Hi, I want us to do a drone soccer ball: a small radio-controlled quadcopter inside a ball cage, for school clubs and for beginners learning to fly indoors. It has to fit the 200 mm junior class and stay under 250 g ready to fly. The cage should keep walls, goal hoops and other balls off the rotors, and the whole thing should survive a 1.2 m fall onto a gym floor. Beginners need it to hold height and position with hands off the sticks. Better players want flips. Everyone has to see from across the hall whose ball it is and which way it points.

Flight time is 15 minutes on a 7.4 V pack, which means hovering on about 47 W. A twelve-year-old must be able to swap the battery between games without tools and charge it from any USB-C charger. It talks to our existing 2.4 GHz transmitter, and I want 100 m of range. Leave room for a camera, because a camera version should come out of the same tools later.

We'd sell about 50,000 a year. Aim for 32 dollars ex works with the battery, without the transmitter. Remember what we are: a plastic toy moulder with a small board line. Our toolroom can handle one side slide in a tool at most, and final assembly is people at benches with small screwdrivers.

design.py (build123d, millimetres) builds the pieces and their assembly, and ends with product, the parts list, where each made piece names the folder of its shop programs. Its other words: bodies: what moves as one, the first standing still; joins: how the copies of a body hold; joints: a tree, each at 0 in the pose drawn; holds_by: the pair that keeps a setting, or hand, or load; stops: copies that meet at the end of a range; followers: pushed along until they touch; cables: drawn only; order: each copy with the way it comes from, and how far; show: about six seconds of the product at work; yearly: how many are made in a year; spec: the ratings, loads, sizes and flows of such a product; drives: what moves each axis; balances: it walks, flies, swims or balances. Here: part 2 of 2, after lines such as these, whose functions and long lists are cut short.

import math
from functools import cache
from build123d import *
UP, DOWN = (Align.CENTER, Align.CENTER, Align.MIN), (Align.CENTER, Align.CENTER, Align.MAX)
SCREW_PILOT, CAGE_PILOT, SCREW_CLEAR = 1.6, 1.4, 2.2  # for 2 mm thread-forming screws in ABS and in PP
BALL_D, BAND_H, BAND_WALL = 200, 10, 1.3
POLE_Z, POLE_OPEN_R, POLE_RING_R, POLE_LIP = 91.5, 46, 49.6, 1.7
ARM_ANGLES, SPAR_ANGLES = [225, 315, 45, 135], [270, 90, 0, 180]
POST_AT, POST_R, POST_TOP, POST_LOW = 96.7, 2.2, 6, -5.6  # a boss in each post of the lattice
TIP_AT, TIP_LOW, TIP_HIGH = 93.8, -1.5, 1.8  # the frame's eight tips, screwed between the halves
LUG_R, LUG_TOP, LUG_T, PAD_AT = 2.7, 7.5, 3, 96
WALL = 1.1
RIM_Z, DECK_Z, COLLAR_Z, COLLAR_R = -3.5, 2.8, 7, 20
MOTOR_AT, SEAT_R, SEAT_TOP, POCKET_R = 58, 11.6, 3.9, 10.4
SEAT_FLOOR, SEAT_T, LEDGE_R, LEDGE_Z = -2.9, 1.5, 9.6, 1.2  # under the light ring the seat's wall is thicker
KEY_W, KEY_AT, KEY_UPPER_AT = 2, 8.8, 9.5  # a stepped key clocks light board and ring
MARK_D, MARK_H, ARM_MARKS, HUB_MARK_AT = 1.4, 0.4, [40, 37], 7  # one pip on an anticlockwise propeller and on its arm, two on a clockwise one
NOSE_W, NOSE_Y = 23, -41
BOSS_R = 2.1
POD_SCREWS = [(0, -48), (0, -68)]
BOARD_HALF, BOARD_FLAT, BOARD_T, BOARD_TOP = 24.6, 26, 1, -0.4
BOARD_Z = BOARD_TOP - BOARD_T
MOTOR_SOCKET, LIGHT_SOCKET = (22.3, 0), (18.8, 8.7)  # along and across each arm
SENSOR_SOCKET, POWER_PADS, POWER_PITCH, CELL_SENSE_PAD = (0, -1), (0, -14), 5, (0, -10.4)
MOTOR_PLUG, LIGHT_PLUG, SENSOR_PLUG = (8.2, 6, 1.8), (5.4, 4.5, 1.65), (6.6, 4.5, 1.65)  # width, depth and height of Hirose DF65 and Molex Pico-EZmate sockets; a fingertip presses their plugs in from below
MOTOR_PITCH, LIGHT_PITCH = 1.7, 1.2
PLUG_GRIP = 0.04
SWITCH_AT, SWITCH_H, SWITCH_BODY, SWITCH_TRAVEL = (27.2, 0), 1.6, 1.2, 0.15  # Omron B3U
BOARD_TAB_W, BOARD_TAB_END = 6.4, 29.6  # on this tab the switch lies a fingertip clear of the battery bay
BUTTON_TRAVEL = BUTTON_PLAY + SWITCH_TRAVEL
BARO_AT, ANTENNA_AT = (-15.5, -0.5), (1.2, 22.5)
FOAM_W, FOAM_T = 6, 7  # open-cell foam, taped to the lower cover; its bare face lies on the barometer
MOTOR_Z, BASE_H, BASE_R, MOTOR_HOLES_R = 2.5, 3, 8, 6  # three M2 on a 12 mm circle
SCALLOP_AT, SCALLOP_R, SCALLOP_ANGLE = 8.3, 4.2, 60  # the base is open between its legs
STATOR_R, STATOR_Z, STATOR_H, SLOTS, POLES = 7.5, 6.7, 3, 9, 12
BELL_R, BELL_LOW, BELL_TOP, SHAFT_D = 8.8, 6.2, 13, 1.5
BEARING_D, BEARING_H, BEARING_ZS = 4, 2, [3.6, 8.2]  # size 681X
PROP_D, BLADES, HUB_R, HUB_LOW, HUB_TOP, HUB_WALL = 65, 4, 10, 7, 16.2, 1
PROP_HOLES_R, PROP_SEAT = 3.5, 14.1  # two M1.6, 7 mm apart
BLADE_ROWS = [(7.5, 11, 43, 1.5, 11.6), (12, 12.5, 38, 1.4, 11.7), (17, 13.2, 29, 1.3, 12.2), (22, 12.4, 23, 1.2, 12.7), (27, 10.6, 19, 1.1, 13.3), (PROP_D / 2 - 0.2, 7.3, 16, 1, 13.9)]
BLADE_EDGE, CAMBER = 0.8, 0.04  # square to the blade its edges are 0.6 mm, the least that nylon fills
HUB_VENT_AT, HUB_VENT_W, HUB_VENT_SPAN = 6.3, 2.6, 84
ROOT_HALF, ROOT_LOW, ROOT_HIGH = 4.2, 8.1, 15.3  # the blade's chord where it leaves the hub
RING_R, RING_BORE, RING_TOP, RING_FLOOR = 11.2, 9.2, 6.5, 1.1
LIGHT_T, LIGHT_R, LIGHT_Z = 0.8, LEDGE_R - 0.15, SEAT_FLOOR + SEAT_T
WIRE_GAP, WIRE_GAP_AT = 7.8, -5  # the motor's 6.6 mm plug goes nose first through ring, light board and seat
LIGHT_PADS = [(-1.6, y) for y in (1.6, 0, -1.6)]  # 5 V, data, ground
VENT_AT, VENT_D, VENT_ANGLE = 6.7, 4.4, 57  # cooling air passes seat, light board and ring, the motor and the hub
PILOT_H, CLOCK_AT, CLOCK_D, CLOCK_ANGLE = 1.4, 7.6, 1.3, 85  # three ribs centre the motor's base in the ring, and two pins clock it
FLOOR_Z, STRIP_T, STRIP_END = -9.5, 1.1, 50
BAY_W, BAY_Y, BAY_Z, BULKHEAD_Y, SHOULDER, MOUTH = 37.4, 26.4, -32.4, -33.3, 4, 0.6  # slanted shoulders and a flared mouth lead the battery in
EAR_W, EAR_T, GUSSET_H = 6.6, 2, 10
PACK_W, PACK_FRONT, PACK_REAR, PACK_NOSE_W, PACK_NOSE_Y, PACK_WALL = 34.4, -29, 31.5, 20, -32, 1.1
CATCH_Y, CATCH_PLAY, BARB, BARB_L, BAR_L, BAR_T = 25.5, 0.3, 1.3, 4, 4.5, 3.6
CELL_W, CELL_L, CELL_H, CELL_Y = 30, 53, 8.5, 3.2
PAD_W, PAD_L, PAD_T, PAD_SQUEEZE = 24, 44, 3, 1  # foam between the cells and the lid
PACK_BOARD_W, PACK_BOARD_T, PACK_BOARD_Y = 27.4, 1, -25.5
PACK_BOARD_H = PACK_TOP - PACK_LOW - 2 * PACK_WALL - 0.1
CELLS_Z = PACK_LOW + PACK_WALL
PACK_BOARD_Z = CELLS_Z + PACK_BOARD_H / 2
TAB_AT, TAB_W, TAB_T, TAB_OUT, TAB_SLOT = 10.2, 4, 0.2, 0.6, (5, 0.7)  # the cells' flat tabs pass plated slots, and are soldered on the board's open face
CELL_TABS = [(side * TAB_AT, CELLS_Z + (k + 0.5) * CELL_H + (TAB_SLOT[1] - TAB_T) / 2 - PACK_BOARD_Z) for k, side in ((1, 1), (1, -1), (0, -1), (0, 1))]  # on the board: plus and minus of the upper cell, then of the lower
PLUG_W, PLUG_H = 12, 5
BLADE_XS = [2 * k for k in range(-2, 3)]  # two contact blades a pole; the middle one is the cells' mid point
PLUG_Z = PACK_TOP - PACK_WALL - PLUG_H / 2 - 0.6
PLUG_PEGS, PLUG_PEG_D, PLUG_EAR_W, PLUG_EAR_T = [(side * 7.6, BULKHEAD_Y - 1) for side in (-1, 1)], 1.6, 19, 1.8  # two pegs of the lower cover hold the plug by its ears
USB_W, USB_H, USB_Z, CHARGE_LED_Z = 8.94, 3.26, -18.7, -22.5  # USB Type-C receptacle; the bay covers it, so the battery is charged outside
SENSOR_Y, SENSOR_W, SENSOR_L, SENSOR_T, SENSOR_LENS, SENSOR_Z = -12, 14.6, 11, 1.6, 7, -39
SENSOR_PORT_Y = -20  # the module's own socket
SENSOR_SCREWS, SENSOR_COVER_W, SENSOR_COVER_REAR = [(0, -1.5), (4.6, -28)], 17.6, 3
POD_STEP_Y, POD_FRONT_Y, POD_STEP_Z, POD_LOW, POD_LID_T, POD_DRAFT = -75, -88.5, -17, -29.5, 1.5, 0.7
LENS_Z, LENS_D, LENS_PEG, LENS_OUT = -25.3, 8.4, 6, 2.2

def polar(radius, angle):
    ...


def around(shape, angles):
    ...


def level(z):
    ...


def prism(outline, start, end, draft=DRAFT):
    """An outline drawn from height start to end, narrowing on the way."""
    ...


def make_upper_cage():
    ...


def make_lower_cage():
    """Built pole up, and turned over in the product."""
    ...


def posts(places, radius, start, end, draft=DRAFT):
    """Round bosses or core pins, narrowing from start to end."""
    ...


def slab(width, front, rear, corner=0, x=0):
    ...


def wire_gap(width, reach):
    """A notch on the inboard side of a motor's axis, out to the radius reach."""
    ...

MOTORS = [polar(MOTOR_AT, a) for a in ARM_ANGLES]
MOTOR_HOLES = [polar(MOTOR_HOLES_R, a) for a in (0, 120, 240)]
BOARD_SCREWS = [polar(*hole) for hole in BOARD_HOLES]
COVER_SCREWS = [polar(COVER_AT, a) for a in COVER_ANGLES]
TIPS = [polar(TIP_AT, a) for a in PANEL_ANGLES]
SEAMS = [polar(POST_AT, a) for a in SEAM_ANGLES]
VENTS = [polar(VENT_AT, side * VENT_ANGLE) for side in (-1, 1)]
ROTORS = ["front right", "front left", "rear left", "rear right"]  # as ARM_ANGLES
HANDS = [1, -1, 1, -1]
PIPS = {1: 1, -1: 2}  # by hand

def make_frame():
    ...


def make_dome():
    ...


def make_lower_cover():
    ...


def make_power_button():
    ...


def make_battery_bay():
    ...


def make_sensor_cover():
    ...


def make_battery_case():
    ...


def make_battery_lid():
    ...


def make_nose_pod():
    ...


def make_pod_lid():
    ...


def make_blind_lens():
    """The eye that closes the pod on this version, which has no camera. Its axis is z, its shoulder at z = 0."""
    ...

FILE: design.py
def make_light_ring():
    under, lip, pilot = MOTOR_Z - RING_FLOOR, SEAT_TOP + 0.1, BASE_R + 0.05
    with BuildPart() as ribs:
        with BuildSketch(Plane.XZ):
            Polygon((pilot, MOTOR_Z), (RING_BORE + 0.3, MOTOR_Z), (RING_BORE + 0.3, MOTOR_Z + PILOT_H + 0.6), (pilot + 0.02, MOTOR_Z + PILOT_H - 0.6), align=None)
        revolve(axis=Axis.Z)
        add([prism(slab(RING_R, -1.9, 1.9, x=RING_R / 2), MOTOR_Z, RING_TOP)], mode=Mode.INTERSECT)
    with BuildPart() as ring:
        with BuildSketch(Plane.XZ) as section:
            Polygon((0, under), (POCKET_R - 0.5, under), (POCKET_R - 0.2, under + 0.3), (POCKET_R - 0.15, lip), (RING_R, lip), (RING_R - 0.1, RING_TOP), (RING_BORE + 0.1, RING_TOP), (RING_BORE, MOTOR_Z), (0, MOTOR_Z), align=None)
            fillet(section.vertices().group_by(Axis.Y)[-1].sort_by(Axis.X)[-1], 0.6)
        revolve(axis=Axis.Z)
        add(posts(MOTOR_HOLES, BOSS_R, under, LIGHT_Z + LIGHT_T))  # spacers
        add(around(ribs.part, (0, 120, 240)))
        pins = [polar(CLOCK_AT, side * CLOCK_ANGLE) for side in (-1, 1)]
        add(posts(pins, CLOCK_D / 2, MOTOR_Z, MOTOR_Z + PILOT_H - 0.5))
        add(posts(pins, CLOCK_D / 2 - 0.02, MOTOR_Z + PILOT_H - 0.5, MOTOR_Z + PILOT_H, 30))
        add(prism(slab(2, -KEY_W / 2 - 0.05, KEY_W / 2 + 0.05, x=KEY_UPPER_AT + 0.9), under, MOTOR_Z - 0.1, 3), mode=Mode.SUBTRACT)
        with BuildSketch(level(-2)):
            add(wire_gap(WIRE_GAP, RING_BORE - 0.1))
            with Locations(MOTOR_HOLES):
                Circle(SCREW_CLEAR / 2)
            with Locations(VENTS):
                Circle(VENT_D / 2)
        extrude(amount=MOTOR_Z + 2, mode=Mode.SUBTRACT)
    return ring.part


def blade_line(row, hand, lift):
    """Points across a blade from its trailing to its leading edge: lift 1 on its back, -1 on its face, 0 between them."""
    radius, chord, angle, thick, height = row
    across, rise = polar(chord, angle)
    points = []
    for u in (0, 0.25, 0.5, 0.75, 1):
        belly = 4 * u * (1 - u)
        points.append((radius, hand * across * (u - 0.5), height + rise * (u - 0.5) + belly * CAMBER * chord + lift * (BLADE_EDGE + belly * (thick - BLADE_EDGE)) / 2))
    return points


def propeller(hand):
    """hand 1 turns anticlockwise from above, -1 clockwise."""
    sections = []
    for row in BLADE_ROWS:
        back, face = blade_line(row, hand, 1), blade_line(row, hand, -1)
        with BuildLine() as section:
            Spline(back)
            Line(back[-1], face[-1])
            Spline(face[::-1])
            Line(face[0], back[0])
        sections.append(Face(section.wire()))
    with BuildPart() as blade:
        loft(sections)
    with BuildPart() as relief:  # under each blade the hub's wall leans the other way, for the core
        with BuildSketch(Plane.YZ.offset(HUB_R - 2)):
            Polygon((-hand * ROOT_HALF, HUB_LOW), (-hand * ROOT_HALF, ROOT_LOW), (hand * ROOT_HALF, ROOT_HIGH), (hand * ROOT_HALF, HUB_LOW), align=None)
        extrude(amount=3, dir=(1, 0, 0))
        add(posts([(0, 0)], HUB_R + 0.02, HUB_TOP, HUB_LOW - 1), mode=Mode.SUBTRACT)
    deck, blades = HUB_TOP - 0.5, [360 / BLADES * k for k in range(BLADES)]
    screws = [(PROP_HOLES_R, 0), (-PROP_HOLES_R, 0)]
    with BuildPart() as prop:
        add(posts([(0, 0)], HUB_R + 0.2, HUB_LOW, HUB_TOP))
        fillet(prop.edges().group_by(Axis.Z)[-1], 0.4)
        add(around(relief.part, blades), mode=Mode.SUBTRACT)
        add(around(blade.part, blades))
        add(posts([(0, 0)], HUB_R + 0.05 - HUB_WALL, HUB_LOW, deck - 1.1), mode=Mode.SUBTRACT)  # the cup over the motor's bell
        add(posts([(0, 0)], HUB_R - 1.3, HUB_TOP, deck, 30), mode=Mode.SUBTRACT)
        with BuildSketch(level(BELL_TOP)):  # the pad that sits on the bell
            SlotCenterToCenter(2 * PROP_HOLES_R, 5.6)
        extrude(amount=deck - 1 - BELL_TOP)
        add(posts(screws, 1.85, HUB_TOP, PROP_SEAT), mode=Mode.SUBTRACT)
        with BuildSketch(level(BELL_TOP)):
            Circle(SHAFT_D / 2 + 0.02)
            with Locations(screws):
                Circle(0.9)
            for side in (90, 270):  # vents
                SlotArc(Edge.make_circle(HUB_VENT_AT, start_angle=side - HUB_VENT_SPAN / 2, end_angle=side + HUB_VENT_SPAN / 2), HUB_VENT_W)
        extrude(amount=4, mode=Mode.SUBTRACT)
        add(posts([(HUB_MARK_AT, 0), (-HUB_MARK_AT, 0)][:PIPS[hand]], MARK_D / 2, deck, deck + MARK_H, 20))
    return prop.part


def make_propeller_ccw():
    return propeller(1)


def make_propeller_cw():
    return propeller(-1)


def make_flight_board():
    with BuildPart() as board:
        with BuildSketch() as plan:
            Rectangle(2 * BOARD_HALF, 2 * BOARD_HALF)
            Rectangle(2 * BOARD_FLAT, 2 * BOARD_FLAT, rotation=45, mode=Mode.INTERSECT)
            Rectangle(BOARD_TAB_END, BOARD_TAB_W, align=(Align.MIN, Align.CENTER))
            fillet([v for v in plan.vertices() if abs(v.Y) < BOARD_TAB_W], 1)
            with Locations(BOARD_SCREWS):
                Circle(SCREW_CLEAR / 2, mode=Mode.SUBTRACT)
        extrude(amount=BOARD_T)
    return board.part


def make_light_board():
    with BuildPart() as board:
        with BuildSketch():
            Circle(LIGHT_R)
            add(wire_gap(WIRE_GAP, LIGHT_R + 1), mode=Mode.SUBTRACT)
            with Locations((KEY_AT - 0.1, 0)):
                RectangleRounded(4, KEY_W + 0.2, 0.5, align=(Align.MIN, Align.CENTER), mode=Mode.SUBTRACT)
            with Locations([Rot(0, 0, side * VENT_ANGLE) * Pos(VENT_AT - VENT_D / 2, 0) for side in (-1, 1)]):
                SlotOverall(2 * VENT_D, VENT_D, align=(Align.MIN, Align.CENTER), mode=Mode.SUBTRACT)
            with Locations(MOTOR_HOLES):
                Circle(SCREW_CLEAR / 2, mode=Mode.SUBTRACT)
        extrude(amount=LIGHT_T)
    return board.part


def make_pack_board():
    with BuildPart() as board:
        with BuildSketch():
            Rectangle(PACK_BOARD_W, PACK_BOARD_H)
            with Locations(CELL_TABS):
                SlotOverall(*TAB_SLOT, mode=Mode.SUBTRACT)
        extrude(amount=PACK_BOARD_T)
    return board.part


def make_barometer_foam():
    with BuildPart() as foam:
        Box(FOAM_W, FOAM_W, FOAM_T, align=UP)
    return foam.part


def make_cell_pad():
    with BuildPart() as pad:
        Box(PAD_W, PAD_L, PAD_T, align=UP)
    return pad.part


# Bought parts


def make_motor_stator():
    top = STATOR_Z + STATOR_H
    with BuildPart() as stator:
        with BuildSketch(level(MOTOR_Z)):
            Circle(BASE_R)
            add(wire_gap(5.6, BASE_R + 1), mode=Mode.SUBTRACT)
            with Locations(MOTOR_HOLES):
                Circle(1, mode=Mode.SUBTRACT)
            with Locations([polar(SCALLOP_AT, side * SCALLOP_ANGLE) for side in (-1, 1)]):
                Circle(SCALLOP_R, mode=Mode.SUBTRACT)
        extrude(amount=BASE_H)
        with Locations((0, 0, MOTOR_Z)):
            Cylinder(2.7, BEARING_ZS[1] + BEARING_H - MOTOR_Z, align=UP)
        with BuildSketch(level(STATOR_Z)):  # the lamination stack
            Circle(STATOR_R)
            Circle(STATOR_R - 0.6, mode=Mode.SUBTRACT)
            with PolarLocations(STATOR_R, SLOTS, 180 / SLOTS):
                Rectangle(3, 1.2, mode=Mode.SUBTRACT)
            Circle(3.7)
            with PolarLocations(5.2, SLOTS):
                Rectangle(3.8, 1.2)
        extrude(amount=STATOR_H)
        Cylinder(1.4, 2 * top + 2, mode=Mode.SUBTRACT)
        Cylinder(BEARING_D / 2, BEARING_ZS[0] + BEARING_H, align=UP, mode=Mode.SUBTRACT)
        with Locations((0, 0, BEARING_ZS[1])):
            Cylinder(BEARING_D / 2, BEARING_H, align=UP, mode=Mode.SUBTRACT)
    return stator.part


def make_motor_winding():
    with BuildPart() as coil:
        with BuildSketch(Plane.YZ.offset(4.4)):
            with Locations((0, STATOR_Z + STATOR_H / 2)):
                RectangleRounded(2.8, STATOR_H + 1.2, 0.9)
                Rectangle(1.2, STATOR_H, mode=Mode.SUBTRACT)
        extrude(amount=2.3)
    with BuildPart() as winding:
        add(around(coil.part, [360 / SLOTS * k for k in range(SLOTS)]))
        with BuildSketch(level(STATOR_Z - 0.55)):  # the links from coil to coil
            Circle(4.9)
            Circle(4.5, mode=Mode.SUBTRACT)
        extrude(amount=0.4)
    return winding.part


def make_motor_rotor():
    shaft, under = SHAFT_D / 2, BEARING_ZS[1] + BEARING_H
    with BuildPart() as rotor:
        with BuildSketch(Plane.XZ):  # shaft with its clip, bell and flux ring
            Polygon((0, MOTOR_Z + 0.3), (shaft, MOTOR_Z + 0.3), (shaft, BEARING_ZS[0] - 0.4), (1.4, BEARING_ZS[0] - 0.4), (1.4, BEARING_ZS[0] - 0.05), (shaft, BEARING_ZS[0] - 0.05), (shaft, under), (1.2, under), (1.2, under + 0.4),
                    (5, under + 0.4), (5.5, 11.4), (BELL_R - 0.5, 11), (BELL_R - 0.5, BELL_LOW), (BELL_R, BELL_LOW), (BELL_R, 11.6), (5.5, 12.4), (5.2, BELL_TOP), (shaft, BELL_TOP), (shaft, HUB_TOP - 1), (shaft - 0.3, HUB_TOP - 0.7), (0, HUB_TOP - 0.7), align=None)
        revolve(axis=Axis.Z)
        with BuildSketch(level(STATOR_Z - 0.2)):  # magnets
            Circle(BELL_R - 0.4)
            Circle(STATOR_R + 0.15, mode=Mode.SUBTRACT)
            with PolarLocations(BELL_R, POLES):
                Rectangle(3, 0.8, mode=Mode.SUBTRACT)
        extrude(amount=STATOR_H + 0.4)
        with BuildSketch(level(under + 0.3)):
            with PolarLocations(PROP_HOLES_R, 2):
                Circle(0.8)
            with PolarLocations(6.6, 6, 30):  # vents
                Circle(1.5)
        extrude(amount=3, mode=Mode.SUBTRACT)
    return rotor.part


def make_motor_bearing():
    with BuildPart() as bearing:
        Cylinder(BEARING_D / 2, BEARING_H, align=UP)
        Cylinder(SHAFT_D / 2 + 0.02, BEARING_H, align=UP, mode=Mode.SUBTRACT)
    return bearing.part


def pan_screw(d, length, head, height, point):
    """A pan head with a cross recess; point is the length of its tapered tip."""
    with BuildPart() as screw:
        with BuildSketch(Plane.XZ) as section:
            Polygon((0, -length), (d / 2 - min(point, 0.4 * d), -length), (d / 2, point - length), (d / 2, 0), (head / 2, 0), (head / 2, height), (0, height), align=None)
            fillet(section.vertices().group_by(Axis.Y)[-1].sort_by(Axis.X)[-1], height / 2)
        revolve(axis=Axis.Z)
        with BuildSketch(level(height)):
            Rectangle(d, d / 5)
            Rectangle(d / 5, d)
        extrude(amount=-0.6 * height, mode=Mode.SUBTRACT)
    return screw.part


def tapping_screw(length):
    return pan_screw(2, length, 3.8, 1.66, 1.6)


def make_motor_screw():
    """Its flange spreads the clamp on the plastic seat."""
    with BuildPart() as screw:
        add(pan_screw(2, 8, 3.5, 1.6, 0.25))
        Cylinder(2.5, 0.5, align=UP)
    return screw.part


def socket(width, depth, height):
    """A tray that hangs under z = 0, with a key in one corner; the leads leave over its low wall at +x."""
    with BuildPart() as shell:
        Box(depth, width, height - 0.3, align=DOWN)
        with Locations((0, 0, -0.25)):
            Box(depth - 1.2, width - 1.6, height, align=DOWN, mode=Mode.SUBTRACT)
        with Locations((depth / 2, 0, -0.5)):
            Box(2, width - 2.2, height, align=DOWN, mode=Mode.SUBTRACT)
        with Locations((0.6 - depth / 2, width / 2 - 0.8, 0)):
            Box(1, 1, height - 0.3, align=DOWN)
    return shell.part


def plug(width, depth, height):
    with BuildPart() as housing:
        with Locations((0, 0, -0.25)):
            Box(depth - 1.2 + PLUG_GRIP, width - 1.6 + PLUG_GRIP, height - 0.25, align=DOWN)
        with Locations((0.6 - depth / 2, width / 2 - 0.8, 0)):  # the keyway
            Box(1.1, 1.1, height, align=DOWN, mode=Mode.SUBTRACT)
    return housing.part


def make_switch_body():
    with BuildPart() as body:
        Box(2.5, 3, SWITCH_BODY, align=DOWN)
        with Locations((0, 0, -0.7)):
            Cylinder(0.8, 2, align=DOWN, mode=Mode.SUBTRACT)
    return body.part


def make_switch_plunger():
    with BuildPart() as plunger:
        with Locations((0, 0, -0.7 - SWITCH_TRAVEL)):
            Cylinder(0.75, SWITCH_H - 0.7 - SWITCH_TRAVEL, align=DOWN)
    return plunger.part


def make_barometer():
    with BuildPart() as chip:
        Box(2, 2.5, 0.95, align=DOWN)
    return chip.part


def make_cell():
    with BuildPart() as cell:
        Box(CELL_W, CELL_L, CELL_H, align=UP)
        fillet(cell.edges().filter_by(Axis.Y), 2)
        with Locations([(side * TAB_AT, -CELL_L / 2, CELL_H / 2) for side in (-1, 1)]):
            Box(TAB_W, CELL_Y - CELL_L / 2 - PACK_BOARD_Y + PACK_BOARD_T + TAB_OUT, TAB_T, align=(Align.CENTER, Align.MAX, Align.CENTER))
    return cell.part


def make_battery_socket():
    with BuildPart() as housing:
        with Locations((0, PACK_BOARD_Y - PACK_BOARD_T, PLUG_Z)):
            Box(PLUG_W, PACK_BOARD_Y - PACK_BOARD_T - PACK_NOSE_Y + 0.05, PLUG_H, align=(Align.CENTER, Align.MAX, Align.CENTER))
        with Locations([(x, PACK_NOSE_Y, PLUG_Z) for x in BLADE_XS]):
            Box(0.6, 9, 3.2, mode=Mode.SUBTRACT)
    return housing.part


def make_charge_socket():
    with BuildPart() as shell:
        with BuildSketch(Plane.XZ.offset(PACK_BOARD_T - PACK_BOARD_Y)):
            with Locations((0, USB_Z)):
                SlotOverall(USB_W, USB_H)
        extrude(amount=PACK_BOARD_Y - PACK_BOARD_T - PACK_NOSE_Y)
        with BuildSketch(Plane.XZ.offset(-PACK_NOSE_Y)):  # the mouth and its tongue
            with Locations((0, USB_Z)):
                SlotOverall(8.34, 2.56)
                Rectangle(6.69, 0.7, mode=Mode.SUBTRACT)
        extrude(amount=-4.8, mode=Mode.SUBTRACT)
    return shell.part


def make_battery_plug():
    back = BULKHEAD_Y - 3.5
    with BuildPart() as housing:
        with Locations((0, PACK_NOSE_Y - 0.05, PLUG_Z - PLUG_H / 2)):
            Box(PLUG_W, PACK_NOSE_Y - 0.05 - back, FLOOR_Z - PLUG_Z + PLUG_H / 2, align=(Align.CENTER, Align.MAX, Align.MIN))
        with BuildSketch(Plane.YZ):  # a flange on each side of the bulkhead, with a lead-in
            low, wall = PLUG_Z - PLUG_H / 2, BULKHEAD_Y - 0.5
            for side in (-1, 1):
                Polygon(*[(wall + side * y, z) for y, z in ((0.7, FLOOR_Z), (0.7, low + 1.2), (1.3, low), (1.7, low), (1.7, FLOOR_Z))][::side], align=None)
        extrude(amount=PLUG_W / 2 + 1.5, both=True)
        with BuildSketch(level(FLOOR_Z)):  # its ears
            add(slab(PLUG_EAR_W, BULKHEAD_Y - 3, BULKHEAD_Y + 1, 1))
        extrude(amount=-PLUG_EAR_T)
        with Locations([(*peg, FLOOR_Z) for peg in PLUG_PEGS]):
            Cylinder(PLUG_PEG_D / 2, PLUG_EAR_T, align=DOWN, mode=Mode.SUBTRACT)
        with Locations([(x, PACK_NOSE_Y - 0.3, PLUG_Z) for x in BLADE_XS]):
            Box(0.6, 4.5, 3, align=(Align.CENTER, Align.MIN, Align.CENTER))
        with Locations([(side * POWER_PITCH / 2, back, PLUG_Z + 1.2) for side in (-1, 0, 1)]):  # solder tags
            Box(1.8, 4, 0.6)
    return housing.part


def make_flow_sensor():
    with BuildPart() as sensor:
        with Locations((0, SENSOR_Y, BAY_Z)):
            Box(SENSOR_W, SENSOR_L, SENSOR_T, align=DOWN)
            Cylinder(SENSOR_LENS / 2, BAY_Z - SENSOR_Z - WALL, align=DOWN)
        with Locations((0, SENSOR_PORT_Y, BAY_Z)):
            Box(SENSOR_PLUG[0] + 2, SENSOR_PLUG[1] + 1.5, SENSOR_T, align=DOWN)
    return sensor.part


def placed(x, y, z):
    """A point about the ball's centre, in the product, which stands on its lower pole ring."""
    return [round(x, 2), round(y, 2), round(z + POLE_Z, 2)]


def lead(d, colour, stations, angle=0):
    """A wire through (point, direction) stations, turned about the pole by angle."""
    turn = lambda v: tuple(Vector(v).rotate(Axis.Z, angle))
    return {"d": d, "finish": f"{colour} rubber", "through": [["airframe", placed(*turn(p)), [round(c, 3) for c in turn(way)]] for p, way in stations]}


def arm_leads(angle):
    """Three phase wires and the light's three, along one arm to their plugs."""
    inward, down, coil = (-1, 0, 0), (0, 0, -1), MOTOR_AT - 6.5
    mouth = lambda place, size, t: (place[0] + size[1] / 2 - 0.6, place[1] + t, BOARD_Z - size[2] + 0.65)
    phases = [lead(1.2, "black", [((coil, 1.25 * t, STATOR_Z - 0.6), down), ((coil, 1.25 * t, 2), down), ((coil - 4, 1.25 * t, -2), inward), ((36, 1.25 * t, -2.4), inward), (mouth(MOTOR_SOCKET, MOTOR_PLUG, MOTOR_PITCH * t), inward)], angle) for t in (-1, 0, 1)]
    on_board = LIGHT_Z + LIGHT_T + 0.25
    lanes = zip(LIGHT_PADS, ((2.4, on_board), (2.4, on_board + 0.9), (-2.4, on_board)), (1, 0, -1), ("red", "green", "black"))
    lights = [lead(0.5, colour, [((MOTOR_AT + x, y, on_board), inward), ((coil, *lane), inward), ((46, *lane), inward), ((35, 1.5 + 0.6 * t, 0.2), inward), ((27.5, 5.8 + 0.8 * t, -2.3), (-0.8, 0.6, 0)), (mouth(LIGHT_SOCKET, LIGHT_PLUG, LIGHT_PITCH * t), inward)], angle) for (x, y), lane, t, colour in lanes]
    return phases + lights


def body_leads():
    up, down, aft, fore = (0, 0, 1), (0, 0, -1), (0, 1, 0), (0, -1, 0)
    riser, (x, y) = NOSE_Y + 3.1, SENSOR_SOCKET
    power = [lead(1.8, colour, [((t, riser, PLUG_Z + 1.5), up), ((t, riser + 5.6, PLUG_Z + 7.1), aft), ((t, POWER_PADS[1] - 5.6, BOARD_Z - 5.6), aft), ((t, POWER_PADS[1], BOARD_Z), up)]) for t, colour in ((POWER_PITCH / 2, "red"), (-POWER_PITCH / 2, "black"))]
    cell_sense = lead(0.8, "blue", [((0, riser, PLUG_Z + 1.5), up), ((0, riser + 5.6, PLUG_Z + 7.1), aft), ((0, CELL_SENSE_PAD[1] - 5.6, BOARD_Z - 5.6), aft), ((*CELL_SENSE_PAD, BOARD_Z), up)])
    mouth, drop, aside = SENSOR_PLUG[1] / 2 - 0.6, SENSOR_PLUG[2] - 0.65, -4.7
    sensor = lead(1.3, "grey", [((x, y - mouth, BOARD_Z - drop), fore), ((aside - 0.5, -13, -5), fore), ((aside, -31, -5), fore), ((aside, riser, -11), down), ((aside, riser + 0.5, BAY_Z + 1), down), ((aside + 0.5, riser + 4.9, BAY_Z - 3.4), aft), ((0, SENSOR_PORT_Y - mouth, BAY_Z - SENSOR_T - drop), aft)])
    antenna = lead(0.8, "white", [((*ANTENNA_AT, BOARD_Z - 0.4), aft), ((ANTENNA_AT[0], ANTENNA_AT[1] + 31, BOARD_Z - 0.4), aft)])
    return [*power, cell_sense, sensor, antenna]


if __name__ == "__main__":
    centre, flip = Pos(0, 0, POLE_Z), Rot(180, 0, 0)
    arms = [centre * Rot(0, 0, a) for a in ARM_ANGLES]
    seats = [arm * Pos(MOTOR_AT, 0, 0) for arm in arms]
    rotors = [centre * Pos(*m, 0) * Rot(0, 0, 90) for m in MOTORS]
    under = lambda places, z: [centre * Pos(x, y, z) * flip for x, y in places]
    sensor_ports = [centre * Pos(*at) * Rot(0, 0, -90) for at in ((*SENSOR_SOCKET, BOARD_Z), (0, SENSOR_PORT_Y, BAY_Z - SENSOR_T))]
    light_board, light_ring, cell = make_light_board(), make_light_ring(), make_cell()
    stator, winding, rotor, bearing = make_motor_stator(), make_motor_winding(), make_motor_rotor(), make_motor_bearing()
    ccw, cw = make_propeller_ccw(), make_propeller_cw()
    motor_screw, propeller_screw = make_motor_screw(), pan_screw(1.6, 3, 3.2, 1.3, 0.2)
    tapping = {length: tapping_screw(length) for length in (5, 6, 7, 10, 12)}
    motor_socket, motor_plug, light_socket, light_plug = socket(*MOTOR_PLUG), plug(*MOTOR_PLUG), socket(*LIGHT_PLUG), plug(*LIGHT_PLUG)
    sensor_socket, sensor_plug = socket(*SENSOR_PLUG), plug(*SENSOR_PLUG)
    assembly = Compound(children=[
        centre * make_frame(),  # Frame-1
        centre * make_upper_cage(),  # Upper cage-1
        centre * Rot(0, 180, 0) * make_lower_cage(),  # Lower cage-1
        centre * make_dome(),  # Dome-1
        centre * make_lower_cover(),  # Lower cover-1
        centre * make_battery_bay(),  # Battery bay-1
        centre * make_sensor_cover(),  # Sensor cover-1
        centre * make_flow_sensor(),  # Flow sensor-1
        centre * make_nose_pod(),  # Nose pod-1
        centre * make_pod_lid(),  # Pod lid-1
        centre * Pos(0, POD_FRONT_Y + 0.05, LENS_Z) * Rot(90 - POD_DRAFT, 0, 0) * make_blind_lens(),  # Blind lens-1
        *[seat * Pos(0, 0, LIGHT_Z) * light_board for seat in seats],  # Light board
        *[seat * light_ring for seat in seats],  # Light ring
        *[seat * stator for seat in seats],  # Motor stator
        *[seat * winding for seat in seats],  # Motor winding
        *[seat * Pos(0, 0, z) * bearing for seat in seats for z in BEARING_ZS],  # Motor bearing
        *[place * rotor for place in rotors],  # Motor rotor
        *[place * ccw for place in rotors[::2]],  # Propeller CCW
        *[place * cw for place in rotors[1::2]],  # Propeller CW
        *[seat * Pos(x, y, SEAT_FLOOR) * flip * motor_screw for seat in seats for x, y in MOTOR_HOLES],  # Motor screw
        *[place * Pos(side * PROP_HOLES_R, 0, PROP_SEAT) * propeller_screw for place in rotors for side in (-1, 1)],  # Propeller screw
        centre * Pos(0, 0, BOARD_Z) * make_flight_board(),  # Flight board-1
        *[arm * Pos(*MOTOR_SOCKET, BOARD_Z) * motor_socket for arm in arms],  # Motor socket
        *[arm * Pos(*MOTOR_SOCKET, BOARD_Z) * motor_plug for arm in arms],  # Motor plug
        *[arm * Pos(*LIGHT_SOCKET, BOARD_Z) * light_socket for arm in arms],  # Light socket
        *[arm * Pos(*LIGHT_SOCKET, BOARD_Z) * light_plug for arm in arms],  # Light plug
        *[port * sensor_socket for port in sensor_ports],  # Sensor socket
        *[port * sensor_plug for port in sensor_ports],  # Sensor plug
        centre * Pos(*BARO_AT, BOARD_Z) * make_barometer(),  # Barometer-1
        centre * Pos(*BARO_AT, FLOOR_Z + WALL) * make_barometer_foam(),  # Barometer foam-1
        centre * Pos(*SWITCH_AT, BOARD_Z) * make_switch_body(),  # Power switch-1
        centre * Pos(*SWITCH_AT, BOARD_Z) * make_switch_plunger(),  # Switch plunger-1
        centre * Pos(*SWITCH_AT, 0) * make_power_button(),  # Power button-1
        centre * make_battery_plug(),  # Battery plug-1
        centre * make_battery_case(),  # Battery case-1
        centre * make_battery_lid(),  # Battery lid-1
        *[centre * Pos(0, CELL_Y, CELLS_Z + k * CELL_H) * cell for k in range(2)],  # Cell

        centre * Pos(0, CELL_Y, CELLS_Z + 2 * CELL_H) * make_cell_pad(),  # Cell pad-1
        centre * Pos(0, PACK_BOARD_Y, PACK_BOARD_Z) * Rot(90, 0, 0) * make_pack_board(),  # Pack board-1
        centre * make_battery_socket(),  # Battery socket-1
        centre * make_charge_socket(),  # Charge socket-1
        *[place * tapping[5] for place in under(BOARD_SCREWS, BOARD_Z)],  # Board screw
        *[place * tapping[12] for place in under(COVER_SCREWS, FLOOR_Z - EAR_T)],  # Cover screw
        *[place * tapping[6] for place in under(SENSOR_SCREWS, SENSOR_Z)],  # Sensor screw
        *[place * tapping[7] for place in under(POD_SCREWS, RIM_Z - 2 * WALL)],  # Pod screw
        *[place * tapping[12] for place in under(TIPS, TIP_LOW - LUG_T)],  # Cage screw
        *[place * tapping[10] for place in under(SEAMS, POST_LOW)],  # Seam screw
    ])


def copies(name, count, first=1):
    return [f"{name}-{k}" for k in range(first, first + count)]


def made(name, material, finish):
    return {name: {"folder": name.lower().replace(" ", "_"), "material": material, "finish": finish}}


def bought(name, finish, material, grams, **more):
    return {"bought": name, "finish": finish, "material": material, "grams": grams, **more}


def tapped(d, pitch, places, start, end):
    return [{"male": False, "d": d, "pitch": pitch, "from": [x, y, start], "to": [x, y, end]} for x, y in places]


def put(names, way, travel):
    return {"put": names, "from": way, "travel": travel}


ABOVE, BELOW = [0, 0, 1], [0, 0, -1]
MOTOR = "brushless outrunner motor 1503, 4200 rpm/V, 7.4 V, 3.4 A, 4.3 A peak"
SWITCH = "tact switch B3U-1000P, 3 x 2.5 x 1.6, 12 V 50 mA"
PROPELLERS = ["Propeller CCW-1", "Propeller CW-1", "Propeller CCW-2", "Propeller CW-2"]
turns = lambda count: {f"{name} rotor": 360 * count * hand for name, hand in zip(ROTORS, HANDS)}

product = {
    "name": "Caged soccer quadcopter, 200 mm",
    "yearly": 50000,
    "pieces": {
        **made("Upper cage", "PP", "white plastic"),  # impact copolymer
        **made("Lower cage", "PP", "white plastic"),  # impact copolymer
        **made("Frame", "ABS", "black plastic"),
        **made("Dome", "PC", "clear light blue"),
        **made("Lower cover", "ABS", "black plastic"),
        **made("Power button", "ABS", "black plastic"),
        **made("Battery bay", "ABS", "black plastic"),
        **made("Sensor cover", "ABS", "black plastic"),
        **made("Nose pod", "ABS", "black plastic"),
        **made("Pod lid", "ABS", "black plastic"),
        **made("Blind lens", "ABS", "black plastic"),
        **made("Light ring", "PC", "white plastic"),  # milky and translucent
        **made("Propeller CCW", "PA6", "black plastic"),
        **made("Propeller CW", "PA6", "black plastic"),
        **made("Battery case", "ABS V0", "black plastic"),
        **made("Battery lid", "ABS V0", "black plastic"),
        **made("Cell pad", "foam", "grey foam"),
        **made("Barometer foam", "foam", "black foam"),
        **made("Flight board", "FR4", "blue plastic"),
        **made("Light board", "FR4", "white plastic"),
        **made("Pack board", "FR4", "green plastic"),
        "Motor stator": bought(MOTOR, "steel", "steel", 3, threads=tapped(2, 0.4, MOTOR_HOLES, MOTOR_Z, MOTOR_Z + BASE_H)),
        "Motor winding": bought(MOTOR, "copper", "copper", 1.1),
        "Motor bearing": bought(MOTOR, "steel", "steel", 0.1),
        "Motor rotor": bought(MOTOR, "blackened steel", "steel", 2.9, threads=tapped(1.6, 0.35, [(PROP_HOLES_R, 0), (-PROP_HOLES_R, 0)], BELL_TOP, BELL_TOP - 2.4)),
        "Motor socket": bought("wire-to-board socket, 3 poles, 1.7 mm pitch, 5 A (DF65)", "black plastic", "PA6", 0.1),
        "Motor plug": bought("crimp plug, 3 poles, 1.7 mm pitch, 5 A with 22 AWG (DF65)", "white plastic", "PA6", 0.08),
        "Light socket": bought("wire-to-board socket, 3 poles, 1.2 mm pitch, 1.5 A (Pico-EZmate)", "beige plastic", "PA6", 0.05),
        "Light plug": bought("crimp plug, 3 poles, 1.2 mm pitch, 1.5 A (Pico-EZmate)", "white plastic", "PA6", 0.03),
        "Sensor socket": bought("wire-to-board socket, 4 poles, 1.2 mm pitch, 1.5 A (Pico-EZmate)", "beige plastic", "PA6", 0.06),
        "Sensor plug": bought("crimp plug, 4 poles, 1.2 mm pitch, 1.5 A (Pico-EZmate)", "white plastic", "PA6", 0.04),
        "Flow sensor": bought("optical-flow sensor module with lens, UART, 3.3 V 20 mA", "black plastic", "FR4", 0.7),
        "Barometer": bought("barometric pressure sensor BMP280, 3.3 V", "steel", "steel", 0.01),
        "Power switch": bought(SWITCH, "steel", "steel", 0.04),
        "Switch plunger": bought(SWITCH, "black plastic", "PA6", 0.01),
        "Battery plug": bought("blade battery plug with mounting ears, 5 blades, 2 mm pitch, 2 x 10 A a pole", "black plastic", "PA6", 0.8),
        "Battery socket": bought("blade battery socket, 5 blades, 2 mm pitch, 2 x 10 A a pole", "black plastic", "PA6", 0.6),
        "Charge socket": bought("USB-C receptacle, vertical, 16 pins, 5 V 3 A", "steel", "steel", 0.6),
        "Cell": bought("lithium polymer pouch cell 853053, 3.7 V 1600 mAh, 15 C", "aluminium", "aluminium", 28),
        # Motor and propeller screws carry a nylon locking patch
        "Motor screw": bought("pan washer-head screw M2 x 8, 5 mm flange", "blackened steel", "steel", 0.3, threads=[{"male": True, "d": 2, "pitch": 0.4, "from": [0, 0, 0], "to": [0, 0, -8]}]),
        "Propeller screw": {"bought": "ISO7045 M1.6x3", "finish": "blackened steel"},
        "Board screw": {"bought": "TAPPING 2x5"},
        "Sensor screw": {"bought": "TAPPING 2x6", "finish": "blackened steel"},
        "Pod screw": {"bought": "TAPPING 2x7", "finish": "blackened steel"},
        "Cage screw": {"bought": "TAPPING 2x12"},
        "Seam screw": {"bought": "TAPPING 2x10"},
        "Cover screw": {"bought": "TAPPING 2x12", "finish": "blackened steel"},
    },
    "bodies": {
        "airframe": ["Frame-1"],
        **{f"{name} rotor": [f"Motor rotor-{k + 1}", PROPELLERS[k], *copies("Propeller screw", 2, 2 * k + 1)] for k, name in enumerate(ROTORS)},
        "button": ["Power button-1"],
        "plunger": ["Switch plunger-1"],
    },
    "joins": [
        ["Blind lens-1", "Nose pod-1", "glue"],
        ["Battery lid-1", "Battery case-1", "weld"],
        ["Battery case-1", "Battery bay-1", "snap"],
        ["Battery plug-1", "Lower cover-1", "press"],
        *[[part, "Pack board-1", "solder"] for part in ("Battery socket-1", "Charge socket-1", "Cell-1", "Cell-2")],
        ["Sensor socket-2", "Flow sensor-1", "solder"],
        # The next five are double-sided tape
        ["Cell-1", "Battery case-1", "glue"],
        ["Cell-2", "Cell-1", "glue"],
        ["Cell pad-1", "Cell-2", "glue"],
        ["Barometer foam-1", "Lower cover-1", "glue"],
        ["Flow sensor-1", "Battery bay-1", "glue"],
        *[[part, "Flight board-1", "solder"] for part in [*copies("Motor socket", 4), *copies("Light socket", 4), "Sensor socket-1", "Barometer-1", "Power switch-1"]],
        # The motors' plugs lock by their own catch and the others by a detent; all come out by hand
        *[[f"{kind} plug-{k + 1}", f"{kind} socket-{k + 1}", "press"] for kind, count in (("Motor", 4), ("Light", 4), ("Sensor", 2)) for k in range(count)],
    ],
    "joints": [
        *[{"name": f"{name} rotor", "type": "hinge", "on": "airframe", "moves": f"{name} rotor", "at": placed(*m, STATOR_Z), "axis": ABOVE} for name, m in zip(ROTORS, MOTORS)],
        # The switch's spring returns the button for 0.15 mm, and its own weight the rest of the way
        {"name": "power", "type": "slide", "on": "airframe", "moves": "button", "at": placed(*SWITCH_AT, FLOOR_Z), "axis": ABOVE, "range": [0, BUTTON_TRAVEL], "holds_by": "hand"},
        {"name": "switch", "type": "slide", "on": "airframe", "moves": "plunger", "at": placed(*SWITCH_AT, BOARD_Z - SWITCH_BODY), "axis": ABOVE, "range": [0, SWITCH_TRAVEL]},
    ],
    "followers": [{"joint": "switch", "between": ["Switch plunger-1", "Power button-1"], "toward": -1}],
    "stops": [
        {"joint": "power", "at": 0, "between": ["Power button-1", "Lower cover-1"]},
        {"joint": "power", "at": BUTTON_TRAVEL, "between": ["Power button-1", "Switch plunger-1"]},
        {"joint": "switch", "at": SWITCH_TRAVEL, "between": ["Switch plunger-1", "Power switch-1"]},
    ],
    # Direct drive, 2.27 mN m per ampere. Hover in the cage at 220 g: 5.5 mN m at 17,300 rpm, 2.7 A. The throttle ends at 4.3 A and 22,000 rpm, where the rotors lift 1.85 times the weight in free air, and about 1.6 times in the cage.
    "drives": [{"joint": f"{name} rotor", "by": [f"Motor stator-{k + 1}", f"Motor rotor-{k + 1}"], "rated": 0.007, "peak": 0.009, "speed": 22000 * 6, "brake": False} for k, name in enumerate(ROTORS)],
    "balances": True,
    # Rails
    #   VBAT 7.4 V (8.4 full), 7.7 A in hover, 17 A at most: two cells > tabs > pack board (20 A fuse, protector, MOSFETs) > blade socket and plug > 20 AWG pair > flight board J1.
    #   Cell tap, 20 uA: the cells' mid point > middle blade > 28 AWG wire > J12. The processor reads each cell, and lands long before the protector would open.
    #   Charge, 5 V 0.6 A: the battery's USB-C socket > step-up charger with balancer and thermistor, on the pack board.
    #   VDRIVE, 15 mA: VBAT through Q25, for the gate drivers U11 to U14.
    #   +3V3 3.3 V, 0.15 A: step-down converter U5, for the speed controllers U1 to U4, processor U6, inertial sensor U7, barometer U8, radio U9 and the flow sensor.
    #   +5V 5 V, 0.36 A at most: step-down converter U10, for ten addressable RGB LEDs.
    # Loads
    #   Motors 1 to 4, each held to 4.3 A by its shunt: U1 to U4 > U11 to U14 > three MOSFET half bridges > J2 to J5 > three 22 AWG wires in each arm. The idle phase's voltage against the star point gives the rotor's angle; there is no encoder and no brake.
    #   Motor lights, 4 x 72 mA when white: J6 to J9 > three wires in each arm. The front pair and the rear pair each take their colour through one of the dome's two LEDs.
    #   Flow sensor, 20 mA: J10 > four-core lead through the bay's nose, with a plug at each end. Antenna: a 31 mm wire with a free end, in the tail spar.
    # Power: SW1 carries 0.4 mA; it starts U5 and U10, and the processor holds them on until the next long press; off, the board draws 0.2 mA.
    # Stop: on the pilot's stop key, or with no throttle signal, the speed controllers open all their MOSFETs and Q25 cuts the gate drivers; pulling the battery isolates everything.
    "cables": [*[wire for a in ARM_ANGLES for wire in arm_leads(a)], *body_leads()],
    "order": [
        {"put": ["Frame-1"]},
        put(copies("Light board", 4), ABOVE, 15),
        put(copies("Light ring", 4), ABOVE, 15),
        *[put([f"Motor stator-{k + 1}", f"Motor winding-{k + 1}", f"Motor rotor-{k + 1}", *copies("Motor bearing", 2, 2 * k + 1)], ABOVE, 15) for k in range(4)],
        put(copies("Motor screw", 12), BELOW, 15),
        put(["Dome-1"], BELOW, 35),
        {"group": "electronics", "steps": [
            {"put": ["Flight board-1"]},
            # These are placed and reflowed with the board's other parts
            put([*copies("Motor socket", 4), *copies("Light socket", 4), "Sensor socket-1", "Barometer-1"], BELOW, 8),
            put(["Power switch-1", "Switch plunger-1"], BELOW, 8),
        ]},
        put(["@electronics"], BELOW, 20),
        put(copies("Board screw", 4), BELOW, 15),
        # Until here the motors' and lights' leads hang down through the seats' windows; now they are laid in the arms.
        put([*copies("Motor plug", 4), *copies("Light plug", 4), "Sensor plug-1"], BELOW, 15),
        {"group": "belly", "steps": [{"put": ["Lower cover-1"]}, put(["Power button-1", "Barometer foam-1"], ABOVE, 15)]},
        # The battery plug and the free end of the sensor's lead hang through the cover's window; the lead then drops through the bay's nose.
        put(["@belly"], BELOW, 20),
        put(["Battery plug-1"], BELOW, 10),
        put(["Battery bay-1"], BELOW, 20),
        put(copies("Cover screw", 4), BELOW, 40),
        {"group": "sensor", "steps": [{"put": ["Flow sensor-1"]}, put(["Sensor socket-2"], BELOW, 8)]},
        put(["@sensor"], BELOW, 15),
        put(["Sensor plug-2"], BELOW, 15),
        put(["Sensor cover-1"], BELOW, 15),
        put(copies("Sensor screw", 2), BELOW, 15),
        {"group": "pod", "steps": [{"put": ["Nose pod-1"]}, put(["Blind lens-1"], [0, -1, 0], 10), put(["Pod lid-1"], BELOW, 35)]},
        put(["@pod"], BELOW, 40),
        put(copies("Pod screw", 2), BELOW, 45),
        put(PROPELLERS, ABOVE, 25),
        put(copies("Propeller screw", 8), ABOVE, 20),
        put(["Upper cage-1"], ABOVE, 50),
        put(["Lower cage-1"], BELOW, 60),
        put([*copies("Cage screw", 8), *copies("Seam screw", 4)], BELOW, 100),
        {"group": "battery", "steps": [
            {"put": ["Battery case-1"]},
            {"group": "core", "steps": [
                {"put": ["Cell-1"]},
                put(["Cell-2"], ABOVE, 15),
                {"group": "protection", "steps": [{"put": ["Pack board-1"]}, put(["Battery socket-1", "Charge socket-1"], [0, -1, 0], 10)]},
                put(["@protection"], [0, -1, 0], 10),
            ]},
            put(["@core"], ABOVE, 30),
            put(["Cell pad-1"], ABOVE, 15),
            put(["Battery lid-1"], ABOVE, 15),
        ]},
        {"put": ["@battery"], "path": [[0, CATCH_Y + CATCH_PLAY + BAR_L - PACK_NOSE_Y + 0.1, 0], [0, 0, -15], [0, 80, 0]]},
    ],
    "show": [
        {"move": {"power": BUTTON_TRAVEL}, "seconds": 0.3},
        {"move": {"power": 0}, "seconds": 0.3},
        {"light": True, "seconds": 0.5},
        {"move": turns(2), "seconds": 1.2},
        {"move": turns(14), "seconds": 3.7, "steady": True},
    ],
    "spec": {"size": [BALL_D, BALL_D, 2 * POLE_Z], "grams": 225, "volts": 7.4, "watts": 47, "run_hours": 0.25},
}
